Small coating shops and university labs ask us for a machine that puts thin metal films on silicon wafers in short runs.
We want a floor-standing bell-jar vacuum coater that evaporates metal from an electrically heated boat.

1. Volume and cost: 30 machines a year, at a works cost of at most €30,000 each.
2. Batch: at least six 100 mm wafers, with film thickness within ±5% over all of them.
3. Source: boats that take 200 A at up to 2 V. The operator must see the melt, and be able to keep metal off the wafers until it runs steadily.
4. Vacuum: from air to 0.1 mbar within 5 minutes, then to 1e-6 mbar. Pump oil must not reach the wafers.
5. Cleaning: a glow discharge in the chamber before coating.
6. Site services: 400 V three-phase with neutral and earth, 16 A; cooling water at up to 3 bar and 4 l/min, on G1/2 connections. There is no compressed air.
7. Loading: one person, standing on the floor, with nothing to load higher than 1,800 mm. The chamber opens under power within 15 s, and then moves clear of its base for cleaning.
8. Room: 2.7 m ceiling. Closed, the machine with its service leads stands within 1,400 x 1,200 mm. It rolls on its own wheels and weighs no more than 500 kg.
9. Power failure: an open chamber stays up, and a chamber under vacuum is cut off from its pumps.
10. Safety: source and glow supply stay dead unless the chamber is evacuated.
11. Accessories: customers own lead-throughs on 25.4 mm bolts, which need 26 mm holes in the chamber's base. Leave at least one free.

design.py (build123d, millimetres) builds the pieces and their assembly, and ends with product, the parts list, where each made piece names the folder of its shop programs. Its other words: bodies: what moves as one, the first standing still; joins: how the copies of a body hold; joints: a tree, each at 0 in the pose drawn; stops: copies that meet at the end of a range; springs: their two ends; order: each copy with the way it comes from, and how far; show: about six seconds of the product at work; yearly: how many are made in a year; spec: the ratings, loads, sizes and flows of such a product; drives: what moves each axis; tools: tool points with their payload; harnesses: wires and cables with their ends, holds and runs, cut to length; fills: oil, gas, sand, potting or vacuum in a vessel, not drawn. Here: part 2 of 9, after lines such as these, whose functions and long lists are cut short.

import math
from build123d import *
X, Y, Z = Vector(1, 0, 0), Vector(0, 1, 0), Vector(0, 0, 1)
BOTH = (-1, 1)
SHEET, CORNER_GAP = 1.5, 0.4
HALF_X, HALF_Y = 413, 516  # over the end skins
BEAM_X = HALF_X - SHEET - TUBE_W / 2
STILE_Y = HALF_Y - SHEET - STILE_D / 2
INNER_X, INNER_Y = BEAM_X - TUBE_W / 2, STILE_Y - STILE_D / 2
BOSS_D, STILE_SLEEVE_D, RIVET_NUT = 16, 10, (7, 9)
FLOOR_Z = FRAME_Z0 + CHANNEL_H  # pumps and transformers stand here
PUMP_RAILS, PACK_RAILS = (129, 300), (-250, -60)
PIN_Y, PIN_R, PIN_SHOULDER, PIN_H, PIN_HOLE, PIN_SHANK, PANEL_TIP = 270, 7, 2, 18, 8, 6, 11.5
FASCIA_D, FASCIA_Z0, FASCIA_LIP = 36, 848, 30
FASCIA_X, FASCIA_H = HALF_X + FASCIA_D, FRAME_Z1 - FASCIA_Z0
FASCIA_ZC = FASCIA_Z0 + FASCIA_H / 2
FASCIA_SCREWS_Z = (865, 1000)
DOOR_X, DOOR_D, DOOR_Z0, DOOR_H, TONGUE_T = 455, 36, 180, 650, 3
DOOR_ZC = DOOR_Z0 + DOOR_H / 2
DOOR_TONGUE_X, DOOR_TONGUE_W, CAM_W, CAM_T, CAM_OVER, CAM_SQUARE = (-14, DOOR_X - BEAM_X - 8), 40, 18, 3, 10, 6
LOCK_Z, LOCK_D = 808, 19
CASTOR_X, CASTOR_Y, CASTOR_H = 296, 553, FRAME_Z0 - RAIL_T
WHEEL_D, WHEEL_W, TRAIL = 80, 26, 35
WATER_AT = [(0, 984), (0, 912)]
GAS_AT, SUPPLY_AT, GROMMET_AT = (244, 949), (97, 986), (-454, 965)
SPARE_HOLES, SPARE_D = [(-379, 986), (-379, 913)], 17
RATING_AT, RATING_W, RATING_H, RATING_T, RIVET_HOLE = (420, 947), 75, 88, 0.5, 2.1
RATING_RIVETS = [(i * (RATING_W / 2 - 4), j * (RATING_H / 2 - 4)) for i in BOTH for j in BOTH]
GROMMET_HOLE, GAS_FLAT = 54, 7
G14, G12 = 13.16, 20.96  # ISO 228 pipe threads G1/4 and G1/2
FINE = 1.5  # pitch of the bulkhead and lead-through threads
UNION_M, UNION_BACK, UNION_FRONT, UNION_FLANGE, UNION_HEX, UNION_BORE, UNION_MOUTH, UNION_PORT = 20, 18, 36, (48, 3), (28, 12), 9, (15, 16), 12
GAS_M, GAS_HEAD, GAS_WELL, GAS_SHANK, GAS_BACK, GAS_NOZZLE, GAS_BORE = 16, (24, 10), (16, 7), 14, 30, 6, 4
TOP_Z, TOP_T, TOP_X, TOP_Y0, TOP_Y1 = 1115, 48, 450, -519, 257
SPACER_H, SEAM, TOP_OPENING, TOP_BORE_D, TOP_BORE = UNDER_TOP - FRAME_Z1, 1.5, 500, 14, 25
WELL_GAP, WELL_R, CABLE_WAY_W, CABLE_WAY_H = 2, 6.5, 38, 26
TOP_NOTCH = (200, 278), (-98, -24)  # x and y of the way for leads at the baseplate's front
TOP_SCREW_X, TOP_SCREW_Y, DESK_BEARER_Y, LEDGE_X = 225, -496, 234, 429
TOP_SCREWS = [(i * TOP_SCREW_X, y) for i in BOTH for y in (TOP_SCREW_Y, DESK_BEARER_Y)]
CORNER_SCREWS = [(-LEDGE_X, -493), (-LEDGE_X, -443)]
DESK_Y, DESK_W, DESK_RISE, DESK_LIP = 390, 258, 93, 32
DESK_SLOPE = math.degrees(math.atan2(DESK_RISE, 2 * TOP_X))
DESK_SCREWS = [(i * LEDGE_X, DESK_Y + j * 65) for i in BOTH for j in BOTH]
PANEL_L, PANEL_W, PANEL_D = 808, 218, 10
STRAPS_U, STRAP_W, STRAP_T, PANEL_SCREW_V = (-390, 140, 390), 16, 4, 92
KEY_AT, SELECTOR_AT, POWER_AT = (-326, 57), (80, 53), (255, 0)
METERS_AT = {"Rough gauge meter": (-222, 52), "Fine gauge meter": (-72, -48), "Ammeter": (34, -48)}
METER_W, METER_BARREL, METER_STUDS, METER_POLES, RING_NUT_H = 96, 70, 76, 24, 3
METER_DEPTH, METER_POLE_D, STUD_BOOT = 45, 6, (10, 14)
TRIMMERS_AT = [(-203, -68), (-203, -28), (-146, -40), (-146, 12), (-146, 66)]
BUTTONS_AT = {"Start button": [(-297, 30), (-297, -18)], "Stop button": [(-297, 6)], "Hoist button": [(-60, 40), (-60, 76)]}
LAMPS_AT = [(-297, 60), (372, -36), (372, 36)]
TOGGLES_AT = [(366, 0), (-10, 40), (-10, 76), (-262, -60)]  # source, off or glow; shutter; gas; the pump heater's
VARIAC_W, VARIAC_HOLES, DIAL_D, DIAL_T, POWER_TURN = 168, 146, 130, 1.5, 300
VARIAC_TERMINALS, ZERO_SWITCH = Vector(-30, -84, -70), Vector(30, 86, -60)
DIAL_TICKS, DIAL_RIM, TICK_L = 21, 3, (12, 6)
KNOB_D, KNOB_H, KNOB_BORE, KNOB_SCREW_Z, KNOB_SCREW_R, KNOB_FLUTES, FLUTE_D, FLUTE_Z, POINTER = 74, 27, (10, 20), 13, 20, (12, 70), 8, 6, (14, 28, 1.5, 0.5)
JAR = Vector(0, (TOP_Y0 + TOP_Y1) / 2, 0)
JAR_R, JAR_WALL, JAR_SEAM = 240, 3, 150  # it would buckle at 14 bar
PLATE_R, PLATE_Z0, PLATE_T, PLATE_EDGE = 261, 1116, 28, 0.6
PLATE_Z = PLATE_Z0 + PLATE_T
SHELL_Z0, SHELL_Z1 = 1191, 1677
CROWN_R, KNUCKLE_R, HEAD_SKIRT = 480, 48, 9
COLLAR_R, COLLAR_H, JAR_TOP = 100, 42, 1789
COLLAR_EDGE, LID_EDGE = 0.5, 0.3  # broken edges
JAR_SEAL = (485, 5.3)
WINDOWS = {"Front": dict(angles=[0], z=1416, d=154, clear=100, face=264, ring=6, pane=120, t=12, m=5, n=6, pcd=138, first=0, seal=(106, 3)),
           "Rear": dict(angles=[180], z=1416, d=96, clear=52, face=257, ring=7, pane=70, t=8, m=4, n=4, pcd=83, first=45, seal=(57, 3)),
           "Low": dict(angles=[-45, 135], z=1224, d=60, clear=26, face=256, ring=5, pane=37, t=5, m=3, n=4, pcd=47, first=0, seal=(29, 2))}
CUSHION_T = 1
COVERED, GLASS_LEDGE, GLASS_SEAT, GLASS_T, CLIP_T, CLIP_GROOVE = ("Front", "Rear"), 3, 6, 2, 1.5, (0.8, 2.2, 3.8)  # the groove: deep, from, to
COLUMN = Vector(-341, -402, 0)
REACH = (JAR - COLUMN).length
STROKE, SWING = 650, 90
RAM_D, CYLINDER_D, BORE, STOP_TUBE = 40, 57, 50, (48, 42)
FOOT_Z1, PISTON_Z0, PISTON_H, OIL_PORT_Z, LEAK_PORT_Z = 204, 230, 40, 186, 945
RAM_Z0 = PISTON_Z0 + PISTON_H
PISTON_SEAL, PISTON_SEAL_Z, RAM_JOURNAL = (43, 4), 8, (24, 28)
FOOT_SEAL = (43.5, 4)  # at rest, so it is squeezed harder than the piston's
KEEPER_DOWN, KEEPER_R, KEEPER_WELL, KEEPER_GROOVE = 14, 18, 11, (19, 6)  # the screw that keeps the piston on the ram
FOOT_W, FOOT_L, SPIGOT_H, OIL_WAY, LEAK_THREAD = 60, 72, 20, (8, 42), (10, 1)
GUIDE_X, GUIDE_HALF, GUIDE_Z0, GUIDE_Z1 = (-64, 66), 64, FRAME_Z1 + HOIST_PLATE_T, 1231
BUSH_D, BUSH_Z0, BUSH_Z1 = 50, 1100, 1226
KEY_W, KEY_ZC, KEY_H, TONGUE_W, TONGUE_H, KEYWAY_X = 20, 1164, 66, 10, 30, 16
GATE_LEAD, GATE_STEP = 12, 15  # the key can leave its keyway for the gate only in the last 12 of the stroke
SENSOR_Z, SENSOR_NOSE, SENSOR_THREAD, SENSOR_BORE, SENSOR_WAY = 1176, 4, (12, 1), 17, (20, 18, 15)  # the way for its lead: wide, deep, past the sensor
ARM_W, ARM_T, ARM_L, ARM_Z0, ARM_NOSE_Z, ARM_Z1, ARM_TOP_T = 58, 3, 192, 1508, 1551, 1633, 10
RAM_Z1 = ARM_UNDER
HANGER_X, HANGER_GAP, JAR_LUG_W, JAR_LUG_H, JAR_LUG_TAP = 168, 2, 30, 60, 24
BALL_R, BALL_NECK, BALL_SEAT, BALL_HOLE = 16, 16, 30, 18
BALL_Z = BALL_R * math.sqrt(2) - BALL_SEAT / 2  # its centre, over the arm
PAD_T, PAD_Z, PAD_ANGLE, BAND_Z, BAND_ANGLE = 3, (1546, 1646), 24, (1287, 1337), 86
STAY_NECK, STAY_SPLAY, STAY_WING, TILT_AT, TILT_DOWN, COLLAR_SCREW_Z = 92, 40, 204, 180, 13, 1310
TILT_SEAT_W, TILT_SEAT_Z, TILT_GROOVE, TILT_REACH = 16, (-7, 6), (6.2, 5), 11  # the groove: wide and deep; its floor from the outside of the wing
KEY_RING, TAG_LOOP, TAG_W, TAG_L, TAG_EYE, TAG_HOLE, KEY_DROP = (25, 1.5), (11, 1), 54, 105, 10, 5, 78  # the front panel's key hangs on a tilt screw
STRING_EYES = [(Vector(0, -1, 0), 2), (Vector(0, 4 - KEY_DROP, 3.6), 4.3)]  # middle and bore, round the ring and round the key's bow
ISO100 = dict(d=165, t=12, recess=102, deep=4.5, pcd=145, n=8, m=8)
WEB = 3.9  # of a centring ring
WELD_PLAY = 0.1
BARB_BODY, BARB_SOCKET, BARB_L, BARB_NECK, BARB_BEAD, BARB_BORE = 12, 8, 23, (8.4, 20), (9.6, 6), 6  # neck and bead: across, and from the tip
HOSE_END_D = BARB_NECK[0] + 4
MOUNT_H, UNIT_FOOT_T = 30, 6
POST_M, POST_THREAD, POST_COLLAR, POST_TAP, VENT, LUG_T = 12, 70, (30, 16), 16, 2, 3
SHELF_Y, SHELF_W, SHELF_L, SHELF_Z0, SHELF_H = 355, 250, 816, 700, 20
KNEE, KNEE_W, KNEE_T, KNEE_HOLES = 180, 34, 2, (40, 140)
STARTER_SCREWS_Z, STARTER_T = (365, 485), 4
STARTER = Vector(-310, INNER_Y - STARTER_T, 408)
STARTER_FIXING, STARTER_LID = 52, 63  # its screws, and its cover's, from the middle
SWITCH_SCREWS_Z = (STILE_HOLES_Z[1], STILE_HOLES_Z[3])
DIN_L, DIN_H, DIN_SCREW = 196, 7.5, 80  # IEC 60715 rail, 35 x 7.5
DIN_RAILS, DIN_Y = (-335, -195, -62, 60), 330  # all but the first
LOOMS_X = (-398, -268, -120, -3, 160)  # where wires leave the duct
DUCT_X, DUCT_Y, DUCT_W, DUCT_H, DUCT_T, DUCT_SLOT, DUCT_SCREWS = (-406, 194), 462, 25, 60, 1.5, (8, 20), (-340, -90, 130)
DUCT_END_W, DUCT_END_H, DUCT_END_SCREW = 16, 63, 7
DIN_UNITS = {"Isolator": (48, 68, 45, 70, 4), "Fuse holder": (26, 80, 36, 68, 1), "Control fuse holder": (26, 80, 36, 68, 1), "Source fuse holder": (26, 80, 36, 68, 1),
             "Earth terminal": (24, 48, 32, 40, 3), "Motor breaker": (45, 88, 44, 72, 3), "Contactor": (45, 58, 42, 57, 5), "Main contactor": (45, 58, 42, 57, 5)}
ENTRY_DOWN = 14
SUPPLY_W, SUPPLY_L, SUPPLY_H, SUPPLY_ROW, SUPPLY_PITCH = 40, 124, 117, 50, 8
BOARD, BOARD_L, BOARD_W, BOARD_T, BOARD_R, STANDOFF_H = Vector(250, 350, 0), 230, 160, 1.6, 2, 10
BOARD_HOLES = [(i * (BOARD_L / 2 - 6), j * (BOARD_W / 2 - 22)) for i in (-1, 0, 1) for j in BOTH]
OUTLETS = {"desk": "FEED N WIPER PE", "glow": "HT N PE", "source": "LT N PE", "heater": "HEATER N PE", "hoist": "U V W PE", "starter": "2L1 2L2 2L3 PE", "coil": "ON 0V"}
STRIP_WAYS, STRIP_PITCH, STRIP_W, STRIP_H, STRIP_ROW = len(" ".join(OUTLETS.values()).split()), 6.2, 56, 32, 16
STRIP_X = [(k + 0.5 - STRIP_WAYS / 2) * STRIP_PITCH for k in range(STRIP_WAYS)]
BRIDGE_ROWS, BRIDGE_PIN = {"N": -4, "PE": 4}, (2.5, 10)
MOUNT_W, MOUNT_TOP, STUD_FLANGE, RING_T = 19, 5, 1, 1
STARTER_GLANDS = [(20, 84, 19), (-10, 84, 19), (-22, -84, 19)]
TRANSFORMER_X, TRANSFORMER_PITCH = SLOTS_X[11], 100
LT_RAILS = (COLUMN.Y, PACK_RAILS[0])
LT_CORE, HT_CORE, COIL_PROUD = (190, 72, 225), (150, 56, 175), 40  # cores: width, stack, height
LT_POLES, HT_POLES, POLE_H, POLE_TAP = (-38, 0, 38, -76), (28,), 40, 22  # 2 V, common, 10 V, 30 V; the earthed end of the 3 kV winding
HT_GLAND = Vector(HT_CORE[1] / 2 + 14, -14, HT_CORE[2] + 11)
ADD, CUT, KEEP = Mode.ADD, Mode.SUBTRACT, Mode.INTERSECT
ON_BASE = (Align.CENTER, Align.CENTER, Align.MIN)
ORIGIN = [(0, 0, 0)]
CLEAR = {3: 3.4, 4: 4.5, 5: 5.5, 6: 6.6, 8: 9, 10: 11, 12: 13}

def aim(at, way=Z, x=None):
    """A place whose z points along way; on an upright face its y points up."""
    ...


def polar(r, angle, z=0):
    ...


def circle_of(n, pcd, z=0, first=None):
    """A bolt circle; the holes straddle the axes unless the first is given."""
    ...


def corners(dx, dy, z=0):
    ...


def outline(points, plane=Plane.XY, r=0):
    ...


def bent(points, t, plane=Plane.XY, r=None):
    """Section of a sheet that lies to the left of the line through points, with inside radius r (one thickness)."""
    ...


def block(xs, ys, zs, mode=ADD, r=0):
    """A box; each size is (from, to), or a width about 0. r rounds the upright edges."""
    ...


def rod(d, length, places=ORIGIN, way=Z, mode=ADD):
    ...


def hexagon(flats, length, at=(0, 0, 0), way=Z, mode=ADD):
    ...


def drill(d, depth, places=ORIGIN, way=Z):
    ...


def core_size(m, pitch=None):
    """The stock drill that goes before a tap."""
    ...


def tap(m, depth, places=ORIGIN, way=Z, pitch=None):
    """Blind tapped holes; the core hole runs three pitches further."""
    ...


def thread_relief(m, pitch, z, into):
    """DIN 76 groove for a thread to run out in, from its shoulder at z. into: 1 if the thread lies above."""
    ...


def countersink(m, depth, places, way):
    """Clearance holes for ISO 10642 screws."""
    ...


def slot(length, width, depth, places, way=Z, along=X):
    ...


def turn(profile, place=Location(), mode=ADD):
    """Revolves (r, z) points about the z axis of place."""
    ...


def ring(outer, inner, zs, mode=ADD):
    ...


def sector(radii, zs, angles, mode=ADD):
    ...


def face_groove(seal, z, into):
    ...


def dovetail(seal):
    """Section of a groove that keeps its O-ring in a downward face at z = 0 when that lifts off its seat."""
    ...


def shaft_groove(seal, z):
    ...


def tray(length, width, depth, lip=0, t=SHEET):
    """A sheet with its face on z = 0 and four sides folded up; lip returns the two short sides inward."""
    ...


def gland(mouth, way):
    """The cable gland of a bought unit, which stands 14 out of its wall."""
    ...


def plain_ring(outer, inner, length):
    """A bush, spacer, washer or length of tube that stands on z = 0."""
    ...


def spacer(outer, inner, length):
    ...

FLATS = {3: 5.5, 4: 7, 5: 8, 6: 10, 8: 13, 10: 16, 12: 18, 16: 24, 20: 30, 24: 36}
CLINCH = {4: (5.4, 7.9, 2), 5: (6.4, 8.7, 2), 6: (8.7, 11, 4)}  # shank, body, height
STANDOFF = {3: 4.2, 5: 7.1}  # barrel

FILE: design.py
def make_castor_stem():
    with BuildPart() as part:
        turn([(0, -36), (14, -36), (14, -33), (8, -33), (8, -19), (27, -19), (27, -12), (20, -8), (20, 0), (6, 0), (6, 21), (0, 21)])
    return part.part


def make_castor_fork():
    """Its cheeks sweep back from the swivel, and end round about the axle."""
    axle, cheek = WHEEL_D / 2 - CASTOR_H, WHEEL_W / 2 + 1
    with BuildPart() as part:
        turn([(8.05, -19), (32, -19), (39, -25), (39, -33), (8.05, -33)])
        for j in BOTH:
            with BuildSketch(Plane.XZ.offset(-j * cheek)):
                with BuildLine():
                    Line((-30, -33), (24, -33))
                    RadiusArc((24, -33), (TRAIL + 8, axle + 9), -40)
                    ThreePointArc((TRAIL + 8, axle + 9), (TRAIL + 12, axle), (TRAIL, axle - 12))
                    RadiusArc((TRAIL, axle - 12), (-30, -33), 70)
                make_face()
            extrude(amount=3, dir=j * Y)
            hexagon(13, 5, (TRAIL, j * (cheek + 3), axle), j * Y)
        rod(12, 2 * cheek, [(TRAIL, -cheek, axle)], Y)
    return part.part


def make_castor_wheel():
    with BuildPart() as part:
        Cylinder(WHEEL_D / 2, WHEEL_W)
        fillet(part.edges().filter_by(GeomType.CIRCLE), 8)
        for s in BOTH:
            ring(52, 24, (s * WHEEL_W / 2, s * (WHEEL_W / 2 - 3)), CUT)
        Cylinder(12, WHEEL_W + 1.8)
        Cylinder(6.05, WHEEL_W + 2, mode=CUT)
    return part.part


def fascia(side):
    """Tray with its face on z = 0 and y up; side is 1 at the front, -1 at the rear."""
    tray(2 * HALF_Y, FASCIA_H, FASCIA_D, FASCIA_LIP)
    drill(CLINCH[6][0], SHEET, [(i * STILE_Y, z - FASCIA_ZC, FASCIA_D) for i in BOTH for z in FASCIA_SCREWS_Z], -Z)
    ledge = [(-side * y, FASCIA_H / 2, FASCIA_X - LEDGE_X) for x, y in CORNER_SCREWS + DESK_SCREWS if x * side > 0]
    drill(CLINCH[5][0], SHEET, ledge, -Y)


def make_front_fascia():
    with BuildPart() as part:
        fascia(1)
    return part.part


def make_service_panel():
    rivets = [(RATING_AT[0] + u, RATING_AT[1] + v) for u, v in RATING_RIVETS]
    with BuildPart() as part:
        fascia(-1)
        for d, places in ((UNION_M + 0.5, [*WATER_AT, SUPPLY_AT]), (GAS_M + 0.3, [GAS_AT]), (SPARE_D, SPARE_HOLES), (GROMMET_HOLE, [GROMMET_AT]), (RIVET_HOLE, rivets)):
            drill(d, SHEET, [(y, z - FASCIA_ZC) for y, z in places])
        with Locations((GAS_AT[0], GAS_AT[1] - FASCIA_ZC + GAS_FLAT + 0.15)):  # the gas inlet's hole is a D
            Box(GAS_M, 4, SHEET, align=(Align.CENTER, Align.MIN, Align.MIN))
    return part.part


def make_rating_plate():
    with BuildPart() as part:
        block(RATING_W, RATING_H, (0, RATING_T), r=2)
        drill(RIVET_HOLE, RATING_T, RATING_RIVETS)
    return part.part


def make_water_union():
    """Bulkhead union: G1/2 male outside, M20 x 1.5 through the panel, G1/4 female inside."""
    (flange, t), back, front, inner = UNION_FLANGE, UNION_M / 2, G12 / 2, [(0, 0, -UNION_BACK)]
    with BuildPart() as part:
        turn([(0, -UNION_BACK), (back - 1, -UNION_BACK), (back, 1 - UNION_BACK), (back, 0), (flange / 2, 0), (flange / 2, t - 0.5), (flange / 2 - 0.5, t), (front, t),
              (front, UNION_FRONT - 1.2), (front - 1.2, UNION_FRONT), (0, UNION_FRONT)])
        thread_relief(UNION_M, FINE, 0, -1)
        hexagon(*UNION_HEX, (0, 0, t))
        drill(UNION_BORE, UNION_BACK + UNION_FRONT, inner)
        drill(*UNION_MOUTH, [(0, 0, UNION_FRONT)], -Z)
        tap(G14, UNION_PORT, inner)
    return part.part


def barb(tip):
    """For a hose of 8 bore, whose clip lies behind the bead."""
    (neck, length), (bead, back), bore = BARB_NECK, BARB_BEAD, BARB_BORE / 2
    turn([(bore, tip - length), (neck / 2, tip - length), (neck / 2, tip - back), (bead / 2, tip - back), (bead / 2, tip - back + 1), (bead / 2 - 1, tip), (bore, tip)])


def make_hose_tail():
    with BuildPart() as part:
        rod(G14, 9, way=-Z)
        hexagon(17, 7)
        barb(26)
        drill(6, 35, [(0, 0, -9)])
    return part.part


def make_hose_end():
    """The stretch of a water hose that is pushed over a barb."""
    (neck, length), (bead, back) = BARB_NECK, BARB_BEAD
    with BuildPart() as part:
        ring(HOSE_END_D, neck, (1 - length, 0))
        drill(bead, back, way=-Z)
    return part.part


def make_hose_clip():
    with BuildPart() as part:
        ring(HOSE_END_D + 1.2, HOSE_END_D, (-16, -8))
        rod(6, 14, [(-7, HOSE_END_D / 2 + 3.2, -12)], X)
    return part.part


def make_gas_hose_clip():
    # Drawn in one with the end of its hose
    with BuildPart() as part:
        ring(8.6, GAS_NOZZLE, (-12, 0))
        ring(9.6, GAS_NOZZLE, (-10, -4))
        block(4, (4, 7.5), (-10, -4))
    return part.part


def make_flow_switch():
    with BuildPart() as part:
        rod(G14, 9, way=-Z)
        hexagon(24, 50)
        barb(70)
        block(14, (10, 20), (10, 42))
        drill(6, 79, [(0, 0, -9)])
    return part.part


def make_gas_inlet():
    """Bulkhead nozzle, sunk in its head; M16 x 1.5 through the panel, with a flat against turning."""
    bore, nozzle, shank, head, high = GAS_BORE / 2, GAS_NOZZLE / 2, GAS_M / 2, GAS_HEAD[0] / 2, GAS_HEAD[1]
    with BuildPart() as part:
        turn([(bore, -GAS_BACK), (nozzle - 0.5, -GAS_BACK), (nozzle, 1.5 - GAS_BACK), (nozzle, -GAS_SHANK), (shank - 1, -GAS_SHANK), (shank, 1 - GAS_SHANK), (shank, 0),
              (head, 0), (head, high - 1), (head - 1, high), (bore, high)])
        block(GAS_M, (GAS_FLAT, shank), (-GAS_SHANK, 0), CUT)
        ring(GAS_WELL[0], GAS_NOZZLE, (high - GAS_WELL[1], high), CUT)
    return part.part


def make_conduit_gland():
    with BuildPart() as part:
        turn([(5.4, -13), (10, -13), (10, 0), (16, 0), (16, 5), (14, 6), (14, 18), (10.5, 18), (10.5, 4), (5.4, 4)])
    return part.part


def make_grommet():
    r = GROMMET_HOLE / 2
    with BuildPart() as part:
        turn([(21, -SHEET - 2), (r, -SHEET - 2), (r + 1.5, -SHEET), (r, -SHEET), (r, 0), (34, 0), (33, 4), (28, 6), (23, 5), (21, 1), (0, 1), (0, 0), (21, 0)])
    return part.part


def make_front_panel():
    with BuildPart() as part:
        tray(2 * HALF_Y, DOOR_H, DOOR_D, FASCIA_LIP)
        drill(LOCK_D + 0.2, SHEET, [(0, LOCK_Z - DOOR_ZC)])
    return part.part


def make_panel_tongue():
    """Welded under the front panel; drops over a pin of the base beam."""
    with BuildPart() as part:
        block(DOOR_TONGUE_X, DOOR_TONGUE_W, (0, TONGUE_T), r=4)
        drill(PIN_HOLE + 1, TONGUE_T)
    return part.part


def make_lock_body():
    with BuildPart() as part:
        turn([(6.05, -42), (LOCK_D / 2, -42), (LOCK_D / 2, 0), (13, 0), (11.5, 4), (6.05, 4)])
    return part.part


def make_lock_barrel():
    reach = DOOR_X - HALF_X
    with BuildPart() as part:
        rod(12, reach + 4, [(0, 0, -reach)])
        block(CAM_SQUARE, CAM_SQUARE, (-reach - 2.8, -reach))
        block(1.6, 8, (-12, 4), CUT)
        drill(4, 10, [(0, 0, -reach - 2.8)])
    return part.part


def make_panel_key():
    """Origin in the eye of its bow."""
    with BuildPart() as part:
        extrude(outline([(-10, 6), (10, 6), (8, -16), (-8, -16)], r=3), 0.7, both=True)
        bits = [(3.8 - k % 2 * 1.6, -24 - 2.5 * k) for k in range(7)]
        extrude(outline([(3.8, -14), *bits, (0, -43), (-3.8, -39), (-3.8, -14)]), 0.7, both=True)
        Cylinder(2, 2, mode=CUT)
    return part.part


def hoop(bore, wire):
    with BuildPart() as part:
        Torus((bore + wire) / 2, wire / 2)
    return part.part


def make_key_ring():
    return hoop(*KEY_RING)


def make_tag_loop():
    return hoop(*TAG_LOOP)


def make_key_string():
    twine, ((upper, small), (lower, large)) = TAG_LOOP[1], STRING_EYES
    start, end = upper + Z * (small + twine) / 2, lower + Y * (large + twine) / 2
    with BuildPart() as part:
        for middle, bore in STRING_EYES:
            with Locations(aim(middle, X)):
                Torus((bore + twine) / 2, twine / 2)
        rod(0.8 * twine, (end - start).length, [start], end - start)
    return part.part


def make_key_tag():
    with BuildPart() as part:
        block(TAG_W, (TAG_EYE - TAG_L, TAG_EYE), 0.4)
        chamfer(part.edges().filter_by(Axis.Z).group_by(Axis.Y)[-1], TAG_EYE)
        Cylinder(6.5, 0.8)
        Cylinder(TAG_HOLE / 2, 1, mode=CUT)
    return part.part


def ring_nut(d):
    """The thin nut that comes with a panel-mounted unit."""
    with BuildPart() as part:
        hexagon(round(1.25 * d), RING_NUT_H)
        drill(d, RING_NUT_H)
    return part.part


def make_lock_nut():
    return ring_nut(LOCK_D)


def make_lock_cam():
    """Turns up behind the lower edge of the fascia."""
    with BuildPart() as part:
        block(CAM_W, (-CAM_OVER, FASCIA_Z0 - LOCK_Z + CAM_OVER), (0, CAM_T), r=6)
        block(CAM_SQUARE + 0.2, CAM_SQUARE + 0.2, (0, CAM_T), CUT)
    return part.part


def make_door_switch():
    """Plunger switch on the inner face of a front stile."""
    span = SWITCH_SCREWS_Z[1] - SWITCH_SCREWS_Z[0]
    with BuildPart() as part:
        block(24, (0, 2), span + 14)
        block((-22, 20), (2, 26), 44)
        rod(9, DOOR_X - SHEET - BEAM_X, [(0, 14, 0)], X)
        drill(CLEAR[5], 2, [(0, 0, s * span / 2) for s in BOTH], Y)
    return part.part


def worktop(points, inside=()):
    """A section of the worktop, with the openings for the baseplate and the hoist, and its sunk screws; inside corners keep the cutter's radius."""
    with BuildSketch() as plan:
        Polygon(*points, align=None)
        for corner in inside:
            fillet(plan.vertices().sort_by_distance(corner)[0], WELL_R)
    extrude(plan.sketch, TOP_T, dir=Z)
    drill(TOP_OPENING, TOP_T, [JAR])
    drill(CLEAR[5], TOP_T, TOP_SCREWS + CORNER_SCREWS)
    drill(TOP_BORE_D, TOP_BORE, [(x, y, TOP_T) for x, y in TOP_SCREWS + CORNER_SCREWS], -Z)


WELL_X = (COLUMN.X + GUIDE_X[0] - WELL_GAP, COLUMN.X + GUIDE_X[1] + WELL_GAP)
WELL_Y = (COLUMN.Y - GUIDE_HALF - WELL_GAP, COLUMN.Y + GUIDE_HALF + WELL_GAP)


def make_front_worktop():
    with BuildPart() as part:
        worktop([(SEAM / 2, TOP_Y0), (TOP_X, TOP_Y0), (TOP_X, TOP_Y1), (SEAM / 2, TOP_Y1)])
        block(*TOP_NOTCH, (0, TOP_T), CUT, r=10)
    return part.part


def make_rear_worktop():
    with BuildPart() as part:
        worktop([(-SEAM / 2, TOP_Y1), (-TOP_X, TOP_Y1), (-TOP_X, WELL_Y[0] + SEAM), (WELL_X[0], WELL_Y[0] + SEAM), (WELL_X[0], WELL_Y[1]),
                 (WELL_X[1], WELL_Y[1]), (-SEAM / 2, JAR.Y)], [(WELL_X[0], WELL_Y[1])])
        slot(2 * CABLE_WAY_H, CABLE_WAY_W, TOP_X - TOP_OPENING / 2 + 5, [(-TOP_X, JAR.Y, 0)], X, Z)  # cable way to the baseplate
    return part.part


def make_corner_worktop():
    with BuildPart() as part:
        worktop([(-TOP_X, TOP_Y0), (-SEAM / 2, TOP_Y0), (-SEAM / 2, JAR.Y - 2), (WELL_X[1], WELL_Y[1] - 2), (WELL_X[1], WELL_Y[0]), (-TOP_X, WELL_Y[0])],
                [(WELL_X[1], WELL_Y[0])])
    return part.part


def make_worktop_post():
    """Welded on the frame and tapped M5."""
    return spacer(BOSS_D, 5, SPACER_H)


def make_top_spacer():
    return spacer(BOSS_D, CLEAR[5], SPACER_H)


# ================================================================ Control desk
SLOPE = Pos(0, 0, TOP_T + DESK_RISE / 2) * Rot(Y=DESK_SLOPE)  # the desk's top face, from the middle of its underside


def make_desk():
    half, t = DESK_W / 2, SHEET
    wedge = [(TOP_X, 0), (TOP_X, TOP_T), (-TOP_X, TOP_T + DESK_RISE), (-TOP_X, 0)]
    across = Plane(SLOPE * Plane.YZ.location)
    with BuildPart() as part:
        extrude(bent([(TOP_X - DESK_LIP, 0), *wedge, (DESK_LIP - TOP_X, 0)], t, Plane.XZ), half - 2 * t, both=True)
        extrude(bent([(half, -10), (half, 0), (-half, 0), (-half, -10)], t, across), TOP_X - 2, both=True)
        for x, z in wedge[1:3]:  # the ends run on to close the corners
            block((x, x - math.copysign(t, x)), DESK_W - 2 * t - 2 * CORNER_GAP, (2 * t, z - 2.4 * t))
        for j in BOTH:
            cheek = [(x, z - 2.1 * t * bool(z)) for x, z in wedge]
            extrude(outline(cheek, Plane.XZ.offset(j * half)), t, dir=j * Y)
        with Locations(SLOPE):
            Box(PANEL_L + 1, PANEL_W + 1, 4 * t, mode=CUT)
        drill(CLEAR[5], t, [(x, y - DESK_Y) for x, y in DESK_SCREWS])
    return part.part


def make_desk_strap():
    with BuildPart() as part:
        block(STRAP_W, DESK_W - 2 * SHEET, (-STRAP_T, 0))
        drill(4, STRAP_T, [(0, j * PANEL_SCREW_V) for j in BOTH], -Z)
    return part.part


def make_control_panel():
    power = Vector(POWER_AT)
    with BuildPart() as part:
        tray(PANEL_L, PANEL_W, PANEL_D)
        drill(CLEAR[4], SHEET, [(u, j * PANEL_SCREW_V) for u in STRAPS_U for j in BOTH])
        drill(CLEAR[5], SHEET, [power + c for c in corners(VARIAC_HOLES, VARIAC_HOLES)])
        drill(22.3, SHEET, [KEY_AT, SELECTOR_AT])  # IEC 60947-5-1 mounting holes
        drill(16.2, SHEET, TRIMMERS_AT + TOGGLES_AT)
        drill(12.1, SHEET, [POWER_AT, *LAMPS_AT, *sum(BUTTONS_AT.values(), [])])
        drill(METER_BARREL + 1, SHEET, METERS_AT.values())
        drill(CLEAR[4], SHEET, [Vector(p) + c for p in METERS_AT.values() for c in corners(METER_STUDS, METER_STUDS)])
    return part.part


def dial_ticks():
    """Bearing and length of each tick, long and short in turn."""
    return [(180 + POWER_TURN * (k / (DIAL_TICKS - 1) - 0.5), TICK_L[k % 2]) for k in range(DIAL_TICKS)]


def make_power_dial():
    with BuildPart() as part:
        ring(DIAL_D, 12, (0, DIAL_T))
        for angle, length in dial_ticks():
            with Locations(Pos(polar(DIAL_D / 2 - DIAL_RIM - length / 2, angle, DIAL_T)) * Rot(Z=angle)):
                Box(length, 0.6, 0.6, mode=CUT)
    return part.part


def make_power_knob():
    r, (start, end, wide, deep) = KNOB_D / 2, POINTER
    with BuildPart() as part:
        turn([(0, 0), (r, 0), (r, 3), (33, FLUTE_Z), (32, KNOB_H - 3), (29, KNOB_H), (0, KNOB_H)])
        drill(FLUTE_D, KNOB_H, circle_of(*KNOB_FLUTES, FLUTE_Z))
        drill(*KNOB_BORE)
        drill(5, r, [(0, 0, KNOB_SCREW_Z)], -X)
        drill(CLEAR[5], r, [(-KNOB_SCREW_R, 0, KNOB_SCREW_Z)], -X)
        slot(end - start, wide, deep, [((start + end) / 2, 0, KNOB_H)], -Z)
    return part.part


def make_variable_transformer():
    with BuildPart() as part:
        block(VARIAC_W, VARIAC_W, (-8, 0), r=10)
        rod(VARIAC_W - 8, 125, way=-Z)
        block(-2 * VARIAC_TERMINALS.X, (VARIAC_TERMINALS.Y - 10, -60), (VARIAC_TERMINALS.Z - 22, VARIAC_TERMINALS.Z + 22))  # terminal cover
        block((0, ZERO_SWITCH.X), (60, ZERO_SWITCH.Y + 6), (ZERO_SWITCH.Z - 10, ZERO_SWITCH.Z + 10))  # a microswitch that is shut only at zero
        drill(5, 8, corners(VARIAC_HOLES, VARIAC_HOLES), -Z)
        drill(10.1, 60, way=-Z)
    return part.part


def make_variable_transformer_spindle():
    with BuildPart() as part:
        rod(KNOB_BORE[0] - 0.05, 84, [(0, 0, -60)])
        block((-5, -4), 10, (8, 24), CUT)
    return part.part


def make_selector_switch():
    with BuildPart() as part:
        block(78, 96, (0, 3), r=4)
        rod(22, 75, way=-Z)
        drill(8.1, 23, [(0, 0, 3)], -Z)
    return part.part


def make_selector_handle():
    with BuildPart() as part:
        turn([(0, -20), (4, -20), (4, 3.2), (26, 3.2), (26, 9), (22, 13), (0, 13)])
        extrude(outline([(-14, 10), (14, 10), (10, 50), (-10, 50)], Plane.YZ, 2), 20, both=True)
    return part.part


def make_key_switch():
    with BuildPart() as part:
        turn([(0, -45), (11, -45), (11, 0), (14, 0), (13, 4), (6.05, 4), (6.05, -20), (0, -20)])
    return part.part


def make_switch_key():
    with BuildPart() as part:
        rod(12, 24, [(0, 0, -20)])
        extrude(outline([(-4, 3), (4, 3), (4, 11), (12, 19), (3, 32), (-3, 32), (-12, 19), (-4, 11)], Plane.XZ, 2), 1, both=True)
        drill(4, 2, [(0, -1, 26)], Y)
    return part.part


def make_meter():
    with BuildPart() as part:
        block(METER_W, METER_W, (0, 8), r=3)
        rod(METER_BARREL, METER_DEPTH, way=-Z)
        rod(4, 10, corners(METER_STUDS, METER_STUDS), -Z)
        rod(METER_POLE_D, 8, [(0, j * METER_POLES / 2, -METER_DEPTH) for j in BOTH], -Z)
        block((-40, 16), 82, (6, 8), CUT)
        with Locations((22, 0, 6)):  # scale and needle
            with PolarLocations(50, 11, 140, 80, endpoint=True):
                Box(7, 0.8, 0.8, mode=CUT)
            with PolarLocations(28, 1, 220):
                Box(34, 0.8, 0.8)
    return part.part


def make_stud_boot():
    """Slid along its wire over a stud of the ammeter, which carries mains."""
    return plain_ring(STUD_BOOT[0], METER_POLE_D, STUD_BOOT[1])


def make_gauge_control():
    with BuildPart() as part:
        turn([(0, -25), (8, -25), (8, 0), (11, 0), (11, 6), (9, 8), (8.5, 27), (7.5, 28), (0, 28)])
    return part.part


def make_button():
    with BuildPart() as part:
        turn([(0, -30), (6, -30), (6, 0), (9, 0), (9, 5), (7, 5), (7, 11), (6, 12), (0, 12)])
    return part.part


def make_lamp():
    with BuildPart() as part:
        turn([(0, -25), (6, -25), (6, 0), (8, 0), (8, 3), (6, 4), (5, 8), (0, 9)])
    return part.part


def make_switch_nut():
    return ring_nut(22)


def make_control_nut():
    return ring_nut(16)


def make_button_nut():
    return ring_nut(12)


def make_toggle():
    with BuildPart() as part:
        turn([(0, -22), (8, -22), (8, 0), (10, 0), (10, 2), (4, 4), (2, 5), (2.5, 14), (0, 15)])
    return part.part

# ================================================================ Electrics
def make_shelf():
    """Lies face up, so that its x runs with the machine's and its y against it."""
    def local(x, y):
        return x, SHELF_Y - y
    with BuildPart() as part:
        tray(SHELF_L, SHELF_W, SHELF_H)
        drill(STANDOFF[5], SHEET, [local(i * BEAM_X, INNER_Y - h) for i in BOTH for h in KNEE_HOLES])
        drill(CLINCH[4][0], SHEET, [local(p.X, p.Y) for p in DIN_SCREWS])
        drill(STANDOFF[3], SHEET, [local(BOARD.X + u, BOARD.Y + v) for u, v in BOARD_HOLES])
        drill(CLINCH[4][0], SHEET, [(*local(-SHELF_L / 2, DUCT_Y), SHELF_H - DUCT_END_SCREW)], X)
    return part.part


DIN_SCREWS = [Vector(x, DIN_Y + j * DIN_SCREW, 1) for x in DIN_RAILS for j in BOTH] + [Vector(x, DUCT_Y, DUCT_T) for x in DUCT_SCREWS]


def make_shelf_bracket():
    """A knee with equal legs along x and y, so that it serves either hand."""
    t, start, end = KNEE_T, 3 * KNEE_T, KNEE - 8
    with BuildPart() as part:
        extrude(outline([(2 * t, 2 * t), (KNEE, 2 * t), (KNEE, 4 * t), (4 * t, KNEE), (2 * t, KNEE)]), t, dir=Z)
        extrude(bent([(0, KNEE_W), (0, 0), (start, 0)], t, Plane.YZ.offset(start)), end - start, dir=X)
        extrude(bent([(0, KNEE_W), (0, 0), (start, 0)], t, Plane.XZ.offset(-start)), end - start, dir=Y)
        drill(CLEAR[5], t, [(h, 0, KNEE_W / 2) for h in KNEE_HOLES], Y)
        drill(CLEAR[5], t, [(0, h, KNEE_W / 2) for h in KNEE_HOLES], X)
    return part.part


def make_din_rail():
    with BuildPart() as part:
        half = [(13.5, 0), (13.5, DIN_H - 1), (17.5, DIN_H - 1), (17.5, DIN_H), (12.5, DIN_H), (12.5, 1)]
        extrude(outline(half + [(-y, z) for y, z in half[::-1]], Plane.YZ), DIN_L / 2, both=True)
        drill(CLEAR[4], 1, [(s * DIN_SCREW, 0) for s in BOTH])
    return part.part


def rail_foot(width):
    """Clips on the rail, which runs along x; z = 0 is the rail's top."""
    block(width, 35, (-1, 0), CUT)
    block(width, 34, (-4, 0), CUT)


def din_unit(name):
    """A finger-safe housing: the wires go in at the ends, their screws are reached from above."""
    width, length, shoulder, height, ways = DIN_UNITS[name]
    xs = [(k + 0.5 - ways / 2) * width / ways for k in range(ways)]
    block(width, length, (-4, shoulder))
    block(width, 0.55 * length, (0, height))
    rail_foot(width)
    for j in BOTH:
        drill(5.5, 5, [(x, j * (length / 2 - 6), shoulder) for x in xs], -Z)
        drill(4.5, 2, [(x, j * length / 2, shoulder - ENTRY_DOWN) for x in xs], -j * Y)
    return height


def make_fuse_holder():
    with BuildPart() as part:
        top = din_unit("Fuse holder")
        block(14, 30, (top, top + 6), r=3)  # grip of the carrier
    return part.part


def make_control_fuse_holder():
    return make_fuse_holder()


def make_source_fuse_holder():
    return make_fuse_holder()


def make_isolator():
    with BuildPart() as part:
        top = din_unit("Isolator")
        rod(30, 4, [(0, 0, top)])
        block(8, 34, (top, top + 18), r=3)
    return part.part


def make_earth_terminal():
    with BuildPart() as part:
        din_unit("Earth terminal")
    return part.part


def make_motor_breaker():
    with BuildPart() as part:
        top = din_unit("Motor breaker")
        rod(12, 5, [(i * 10, 0, top) for i in BOTH])
    return part.part


def make_contactor():
    with BuildPart() as part:
        din_unit("Contactor")
    return part.part


def make_main_contactor():
    return make_contactor()


def make_control_supply():
    with BuildPart() as part:
        block(SUPPLY_W, SUPPLY_L, (-4, SUPPLY_H))
        rail_foot(SUPPLY_W)
        drill(4.5, 2, corners(SUPPLY_PITCH, 2 * SUPPLY_ROW, SUPPLY_H), -Z)
    return part.part


def make_terminal_strip():
    """Push-in terminals between two end stops."""
    length = STRIP_WAYS * STRIP_PITCH + 16
    with BuildPart() as part:
        block(length, STRIP_W, (-4, STRIP_H))
        rail_foot(length)
        drill(4.5, 2, [(x, j * STRIP_ROW, STRIP_H) for x in STRIP_X for j in BOTH], -Z)
        drill(*BRIDGE_PIN, [(x, y, STRIP_H) for x in STRIP_X for y in BRIDGE_ROWS.values()], -Z)
    return part.part


def bridge(net):
    """A comb that joins all the strip's ways of one net; its other teeth are broken off."""
    xs, y = [x for x, name in zip(STRIP_X, " ".join(OUTLETS.values()).split()) if name == net], BRIDGE_ROWS[net]
    with BuildPart() as part:
        block((xs[0] - STRIP_PITCH / 2, xs[-1] + STRIP_PITCH / 2), (y - 2, y + 2), (0, 4))
        rod(*BRIDGE_PIN, [(x, y) for x in xs], -Z)
    return part.part


def make_neutral_bridge():
    return bridge("N")


def make_earth_bridge():
    return bridge("PE")


def make_wiring_duct():
    """Slotted; fingers are broken out where the looms leave."""
    (wide, pitch), (start, end) = DUCT_SLOT, DUCT_X
    with BuildPart() as part:
        block(DUCT_X, DUCT_W, (0, DUCT_H))
        block(DUCT_X, DUCT_W - 2 * DUCT_T, (DUCT_T, DUCT_H), CUT)
        for j in BOTH:
            block(DUCT_X, (j * DUCT_W / 2, j * (DUCT_W / 2 - 0.5)), (DUCT_H - 4, DUCT_H - 2), CUT)  # the lid snaps in here
        with Locations(((start + end) / 2, 0, 12)), GridLocations(pitch, 0, (end - start) // pitch - 1, 1):
            Box(wide, DUCT_W, DUCT_H, align=ON_BASE, mode=CUT)
        with Locations(*[(x + 4, -DUCT_W / 2, DUCT_T) for x in LOOMS_X]):
            Box(2 * pitch, DUCT_W, DUCT_H, align=ON_BASE, mode=CUT)
        drill(CLEAR[4], DUCT_T, [(x, 0) for x in DUCT_SCREWS])
    return part.part


def make_duct_lid():
    with BuildPart() as part:
        block(DUCT_X, DUCT_W + 2 * DUCT_T, (-4, DUCT_T))
        block(DUCT_X, DUCT_W, (-2, 0), CUT)
        block(DUCT_X, DUCT_W - 1, (-4, 0), CUT)
    return part.part


def make_duct_end():
    """Stands on the shelf's lip, before the open end of the duct; origin in its hole."""
    with BuildPart() as part:
        block(DUCT_END_W, (-DUCT_END_SCREW, DUCT_END_H - DUCT_END_SCREW), (0, SHEET), r=1)
        drill(CLEAR[4], SHEET)
    return part.part


def make_earth_stud():
    """Masked while its weldment is coated."""
    with BuildPart() as part:
        rod(11, STUD_FLANGE)
        rod(6, 14)
    return part.part


def make_relay_board():
    with BuildPart() as part:
        block(BOARD_L, BOARD_W, (0, BOARD_T), r=BOARD_R)
        drill(3.2, BOARD_T, BOARD_HOLES)
    return part.part


def make_tie_mount():
    with BuildPart() as part:
        block(MOUNT_W, MOUNT_W, (0, 2), r=2)
        block(12, 8, (0, MOUNT_TOP))
        block(6, 8, (2, MOUNT_TOP - 1.5), CUT)
    return part.part


def make_starter_plate():
    """Stands off the rear stile; origin behind the middle of the starter, y up."""
    u = -BEAM_X - STARTER.X
    with BuildPart() as part:
        block((u - 14, 48), (-74, 92), (-STARTER_T, 0), r=4)
        drill(CLEAR[5], STARTER_T, [(u, z - STARTER.Z) for z in STARTER_SCREWS_Z], -Z)
        drill(4, STARTER_T, [(0, j * STARTER_FIXING) for j in BOTH], -Z)
    return part.part


def make_starter_base():
    with BuildPart() as part:
        block(84, 140, (0, 34), r=5)
        block(78, 134, (4, 34), CUT, r=3)
        block(56, 76, (4, 34))  # contactor and overload relay
        rod(10, 34, [(0, j * STARTER_LID) for j in BOTH])
        for mouth in STARTER_GLANDS:
            gland(mouth, Y * math.copysign(1, mouth[1]))
        drill(CLEAR[4], 4, [(0, j * STARTER_FIXING) for j in BOTH])
        drill(4, 12, [(0, j * STARTER_LID, 34) for j in BOTH], -Z)
    return part.part


def make_starter_cover():
    with BuildPart() as part:
        extrude(outline([(-70, 0), (70, 0), (58, 56), (-58, 56)], Plane.YZ), 42, both=True)
        fillet(part.edges().filter_by(lambda e: e.center().Z > 1), 5)
        block(76, 116, (0, 12), CUT)
        rod(22, 7, [(18, j * 24, 56) for j in BOTH])  # start and stop
        drill(CLEAR[4], 56, [(0, j * STARTER_LID) for j in BOTH])
        drill(9, 44, [(0, j * STARTER_LID, 56) for j in BOTH], -Z)  # flutes for its screws
    return part.part


def primary_gland(width, stack, height):
    return 0, 0.3 * width + 14, height + 11


SOURCE_POLES, GLOW_POLES = ([Vector(0, y, core[2] + POLE_H) for y in poles] for core, poles in ((LT_CORE, LT_POLES), (HT_CORE, HT_POLES)))


def transformer_core(rails, m, poles, width, stack, height):
    """Laminations bolted between four angles, on a foot across the channels; the coil's axis is z."""
    span = rails[1] - rails[0]
    with BuildPart() as part:
        block(TRANSFORMER_PITCH + 30, span + 30, (0, UNIT_FOOT_T), r=5)
        block(stack, width, (0, height))
        for j in BOTH:
            block(stack + 4, (j * 0.35 * width, j * width / 2), (0, height))
            block(stack + 36, (j * (width / 2 - 2), j * width / 2), (0, height))
            for z in (0.15, 0.9):
                hexagon(FLATS[5], stack + 11, (-(stack + 11) / 2, j * 0.42 * width, z * height), X)
        block(stack, (min(-0.3 * width, poles[-1].Y - 16), 0.3 * width), (height, height + 22), r=4)  # terminal cover
        gland(primary_gland(width, stack, height), Y)
        rod(2.4 * m, POLE_H, poles, -Z)
        drill(m, POLE_TAP, poles, -Z)
        drill(CLEAR[10], UNIT_FOOT_T, corners(TRANSFORMER_PITCH, span))
        block(stack, 0.66 * width, (0.2 * height, 0.84 * height), CUT)
    return part.part


def transformer_coil(width, stack, height):
    with BuildPart() as part:
        block(stack + 2 * COIL_PROUD, 0.66 * width, (0.2 * height, 0.84 * height), r=25)
    return part.part


def make_source_transformer():
    return transformer_core(LT_RAILS, POST_M, SOURCE_POLES, *LT_CORE)


def make_source_transformer_coil():
    return transformer_coil(*LT_CORE)


def make_glow_transformer():
    """The live end of its secondary is potted, and comes out as a screened lead; the other is bonded to the core."""
    core = transformer_core(PUMP_RAILS, 6, GLOW_POLES, *HT_CORE)
    with BuildPart() as part:
        add(core)
        gland(HT_GLAND, X)
    return part.part


def make_glow_transformer_coil():
    return transformer_coil(*HT_CORE)


# ================================================================ Bell jar
def window_places(w, r, z=0):
    return [aim(polar(r, a, w["z"] - z), polar(1, a)) for a in w["angles"]]


def make_jar_shell():
    with BuildPart() as part:
        ring(2 * JAR_R, 2 * (JAR_R - JAR_WALL), (0, SHELL_Z1 - SHELL_Z0))
        for w in WINDOWS.values():
            for a in w["angles"]:
                drill(w["d"] + WELD_PLAY, 40, [polar(JAR_R + 1, a, w["z"] - SHELL_Z0)], polar(-1, a))
    return part.part


def make_jar_head():
    """Torispherical, spun."""
    knuckle = Vector(JAR_R - KNUCKLE_R, HEAD_SKIRT)
    crown = Vector(0, HEAD_SKIRT - math.sqrt((CROWN_R - KNUCKLE_R) ** 2 - knuckle.X ** 2))
    slant, hole = (knuckle - crown).normalized(), COLLAR_R + 0.05
    with BuildPart() as part:
        with BuildSketch(Plane.XZ):
            with BuildLine():
                ends = []
                for inset in (0, JAR_WALL):
                    rim, tangent = Vector(JAR_R - inset, 0), knuckle + slant * (KNUCKLE_R - inset)
                    top = crown + Vector(hole, math.sqrt((CROWN_R - inset) ** 2 - hole ** 2))
                    Line(rim, rim + Y * HEAD_SKIRT)
                    RadiusArc(rim + Y * HEAD_SKIRT, tangent, inset - KNUCKLE_R)
                    RadiusArc(tangent, top, inset - CROWN_R)
                    ends.append((rim, top))
                for outer, inner in zip(*ends):
                    Line(outer, inner)
            make_face()
        revolve()
    return part.part


FLANGE_H, FLANGE_R = SHELL_Z0 - PLATE_Z, PLATE_R - 2  # the rim sinks freely between the guide tabs
FLANGE_OUTSIDE = [(PLATE_R - 8, 0), (PLATE_R - 8, 2), (FLANGE_R, 2), (FLANGE_R, 21), (JAR_R, 36), (JAR_R, FLANGE_H - 1.5), (JAR_R - 1, FLANGE_H)]


def make_jar_flange():
    """The land beside the groove is the seal's metal stop; the rim stands 2 clear of the baseplate."""
    with BuildPart() as part:
        turn([(JAR_R - JAR_WALL, 0), *FLANGE_OUTSIDE, (JAR_R - JAR_WALL, FLANGE_H)])
        turn(dovetail(JAR_SEAL), mode=CUT)
    return part.part


LID_WELL = ISO100["t"] + WEB


def make_top_collar():
    # An ISO-F 100 face, sunk so that its lid lies flush
    with BuildPart() as part:
        ring(2 * COLLAR_R, ISO100["recess"], (-COLLAR_H, 0))
        chamfer(part.edges().group_by(Axis.Z)[-1], 1)
        drill(ISO100["d"] + 1, LID_WELL, way=-Z)
        under, *_, top = part.edges().filter_by(GeomType.CIRCLE).group_by(Axis.Z)
        chamfer([*under, top.sort_by(SortBy.RADIUS)[0]], COLLAR_EDGE)
        tap(ISO100["m"], 16, circle_of(ISO100["n"], ISO100["pcd"], -LID_WELL), -Z)
    return part.part


def make_top_lid():
    # ISO-F 100 blank
    with BuildPart() as part:
        rod(ISO100["d"], ISO100["t"])
        chamfer(part.edges().filter_by(GeomType.CIRCLE), LID_EDGE)
        drill(ISO100["recess"], ISO100["deep"])
        countersink(ISO100["m"], ISO100["t"], circle_of(ISO100["n"], ISO100["pcd"], ISO100["t"]), -Z)
    return part.part


def centring_ring(lip, bore, outer):
    # The metal ring and its squeezed O-ring are drawn in one
    with BuildPart() as part:
        ring(lip, bore, (-2, WEB + 2))
        ring(outer, bore, (0, WEB))
    return part.part


def make_lid_seal():
    return centring_ring(ISO100["recess"] - 0.3, ISO100["recess"] - 4, ISO100["recess"] + 22)


def window_screws(w, z):
    return circle_of(w["n"], w["pcd"], z, w["first"])


def boss_length(w):
    return math.ceil(w["face"] - math.sqrt((JAR_R - JAR_WALL) ** 2 - (w["d"] / 2) ** 2)) + 3


def glass_seat(w):
    return w["clear"] + 2 * GLASS_LEDGE


def window_boss(w, covered=False):
    """Welded into the shell from inside; the pane lies in its recess on an O-ring."""
    length, (deep, start, end) = boss_length(w), CLIP_GROOVE
    with BuildPart() as part:
        ring(w["d"], w["clear"], (-length, 0))
        chamfer(part.edges().group_by(Axis.Z)[-1], 0.6)
        drill(w["pane"] + 0.6, w["t"] + CUSHION_T, way=-Z)
        face_groove(w["seal"], -w["t"] - CUSHION_T, -1)
        tap(w["m"], 12, window_screws(w, 0), -Z)
        if covered:
            drill(glass_seat(w), GLASS_SEAT, [-Z * length])
            drill(glass_seat(w) + 2 * deep, end - start, [Z * (start - length)])
    return part.part


def cover_glass(w):
    """Lies loosely in its seat, so that the air behind it is pumped away."""
    with BuildPart() as part:
        rod(glass_seat(w) - 1, GLASS_T)
    return part.part


def glass_clip(w):
    with BuildPart() as part:
        sector(((w["clear"] + 1) / 2, glass_seat(w) / 2 + CLIP_GROOVE[0]), (0, CLIP_T), (100, 440))
    return part.part


def window_ring(w):
    with BuildPart() as part:
        ring(w["d"], w["clear"], (0, w["ring"]))
        chamfer(part.edges().filter_by(GeomType.CIRCLE), 0.6)
        countersink(w["m"], w["ring"], window_screws(w, w["ring"]), -Z)
    return part.part


def window_pane(w):
    with BuildPart() as part:
        rod(w["pane"], w["t"])
    return part.part


def window_cushion(w):
    return plain_ring(w["pane"], w["clear"] + 1, CUSHION_T)


def make_front_window_boss():
    return window_boss(WINDOWS["Front"], covered=True)


def make_front_cover_glass():
    return cover_glass(WINDOWS["Front"])


def make_front_glass_clip():
    return glass_clip(WINDOWS["Front"])


def make_front_window_ring():
    return window_ring(WINDOWS["Front"])


def make_front_window_pane():
    return window_pane(WINDOWS["Front"])


def make_front_window_cushion():
    return window_cushion(WINDOWS["Front"])


def make_rear_window_boss():
    return window_boss(WINDOWS["Rear"], covered=True)


def make_rear_cover_glass():
    return cover_glass(WINDOWS["Rear"])


def make_rear_glass_clip():
    return glass_clip(WINDOWS["Rear"])


def make_rear_window_ring():
    return window_ring(WINDOWS["Rear"])


def make_rear_window_pane():
    return window_pane(WINDOWS["Rear"])


def make_rear_window_cushion():
    return window_cushion(WINDOWS["Rear"])


def make_low_window_boss():
    return window_boss(WINDOWS["Low"])


def make_low_window_ring():
    return window_ring(WINDOWS["Low"])


def make_low_window_pane():
    return window_pane(WINDOWS["Low"])


def make_low_window_cushion():
    return window_cushion(WINDOWS["Low"])


def make_lifting_pad():
    with BuildPart() as part:
        sector((JAR_R, JAR_R + PAD_T), (0, PAD_Z[1] - PAD_Z[0]), (-PAD_ANGLE / 2, PAD_ANGLE / 2))
    return part.part


def make_stay_band():
    """Takes the tip of one tilt screw, and the seat of the other."""
    with BuildPart() as part:
        sector((JAR_R, JAR_R + PAD_T), (0, BAND_Z[1] - BAND_Z[0]), (-BAND_ANGLE / 2, BAND_ANGLE / 2))
    return part.part


def make_tilt_seat():
    """Behind a wing of the stay. Its upright groove holds a tilt screw's tip sideways, so that the jar can't roll, and lets the arm sink on. Origin at the tip."""
    (wide, deep), (p, along, out) = TILT_GROOVE, stay_wing(1)
    to_axis = X * REACH - p - along * TILT_AT + out * TILT_REACH
    with BuildPart() as part:
        block(TILT_SEAT_W, (-2 * deep, deep), TILT_SEAT_Z)
        drill(2 * (JAR_R + PAD_T), TILT_SEAT_Z[1] - TILT_SEAT_Z[0], [(to_axis.dot(along), to_axis.dot(out), TILT_SEAT_Z[0])])
        block(wide, (0, deep), TILT_SEAT_Z, CUT)
    return part.part


def make_lifting_lug():
    # Reaches into the arm; origin on the ram's axis
    with BuildPart() as part:
        block((HANGER_X - JAR_LUG_W / 2, REACH - JAR_R), JAR_LUG_W, (-JAR_LUG_H, 0))
        drill(2 * (JAR_R + PAD_T), JAR_LUG_H, [(REACH, 0, 0)], -Z)
        tap(10, JAR_LUG_TAP, [X * HANGER_X], -Z)
    return part.part


def make_hanger_ball():
    """Screwed on the lug, it lies in a cone of the arm. The jar hangs from it and leans on the two tilt screws, one in a groove and one on the plain band, which fix and level it;
    on landing it rocks off them, and the arm sinks on by the gap over the lug, so that the flange lies flat on its seal."""
    neck, foot = BALL_NECK / 2, -ARM_TOP_T - HANGER_GAP
    rim, throat = (math.sqrt(BALL_R ** 2 - BALL_Z ** 2), 0), (neck, BALL_Z - math.sqrt(BALL_R ** 2 - neck ** 2))
    with BuildPart() as part:
        with BuildSketch(Plane.XZ):
            with BuildLine():
                Polyline(rim, (0, 0), (0, foot), (neck, foot), throat)
                RadiusArc(throat, rim, -BALL_R)
            make_face()
        revolve()
        countersink(10, -foot, ORIGIN, -Z)
    return part.part


# ================================================================ Hoist
def make_cylinder_foot():
    """The oil comes in at the side and rises through the spigot."""
    top, r, port = FOOT_Z1 - FLOOR_Z, BORE / 2 - 0.05, Vector(0, FOOT_L / 2, OIL_PORT_Z - FLOOR_Z)
    with BuildPart() as part:
        block(FOOT_W, FOOT_L, (0, top))
        turn([(0, top), (r, top), (r, top + SPIGOT_H - 2), (r - 1, top + SPIGOT_H), (0, top + SPIGOT_H)])
        shaft_groove(FOOT_SEAL, top + SPIGOT_H / 2)
        tap(10, 19)
        tap(G14, 13, [port], -Y)
        drill(core_size(G14), OIL_WAY[1], [port], -Y)
        drill(OIL_WAY[0], top, [(0, 0, port.Z)])
    return part.part


CYLINDER_L, SEAL_LEAD = BUSH_Z0 - FOOT_Z1, (1, 3)


def cylinder_bore(stock=0):
    """(r, z) from end to end, with a lead-in for the O-rings at each."""
    r, (wider, long) = BORE / 2, SEAL_LEAD
    start = long * (1 + stock / wider)
    return [(r + wider, 0), (r - stock, start), (r - stock, CYLINDER_L - start), (r + wider, CYLINDER_L)]


def make_hoist_cylinder():
    with BuildPart() as part:
        turn([*cylinder_bore(), (CYLINDER_D / 2, CYLINDER_L), (CYLINDER_D / 2, 0)])
        drill(LEAK_THREAD[0], 8, [(0, CYLINDER_D / 2, LEAK_PORT_Z - FOOT_Z1)], -Y)  # leak-off
    return part.part


def make_hoist_piston():
    """The ram stands and swivels on it, in grease, so that the seal never turns. A screw's tip in the journal's groove keeps it from sinking away under a jar that rests on the key."""
    journal, length = RAM_JOURNAL
    with BuildPart() as part:
        rod(BORE - 0.08, PISTON_H)
        drill(journal, length + 2, [Z * PISTON_H], -Z)
        chamfer(part.edges().filter_by(GeomType.CIRCLE).group_by(Axis.Z)[0] + part.edges().filter_by(GeomType.CIRCLE).group_by(Axis.Z)[-1], 0.8)
        shaft_groove(PISTON_SEAL, PISTON_SEAL_Z)
        drill(5, BORE, [Z * (PISTON_H - KEEPER_DOWN)], X)
        drill(KEEPER_WELL, BORE, [(KEEPER_R, 0, PISTON_H - KEEPER_DOWN)], X)
    return part.part


RAM_L, RAM_FIT, PIVOT_L = RAM_Z1 - RAM_Z0, RAM_D - 0.06, ARM_TOP_T - 0.5
KEYWAY_L, KEYWAY_ZC = STROKE + TONGUE_H + 20, KEY_ZC - STROKE / 2 - RAM_Z0
GATE_L, GATE_CUTS = TONGUE_H + GATE_LEAD + 1.5 * TONGUE_W, range(GATE_STEP, SWING + 1, GATE_STEP)
GATE_ZC = KEYWAY_ZC - (KEYWAY_L - GATE_L) / 2
NOTCH_X, NOTCH_Z = 4 - RAM_D / 2, tuple(SENSOR_Z - STROKE - RAM_Z0 + z for z in (-8, 12))
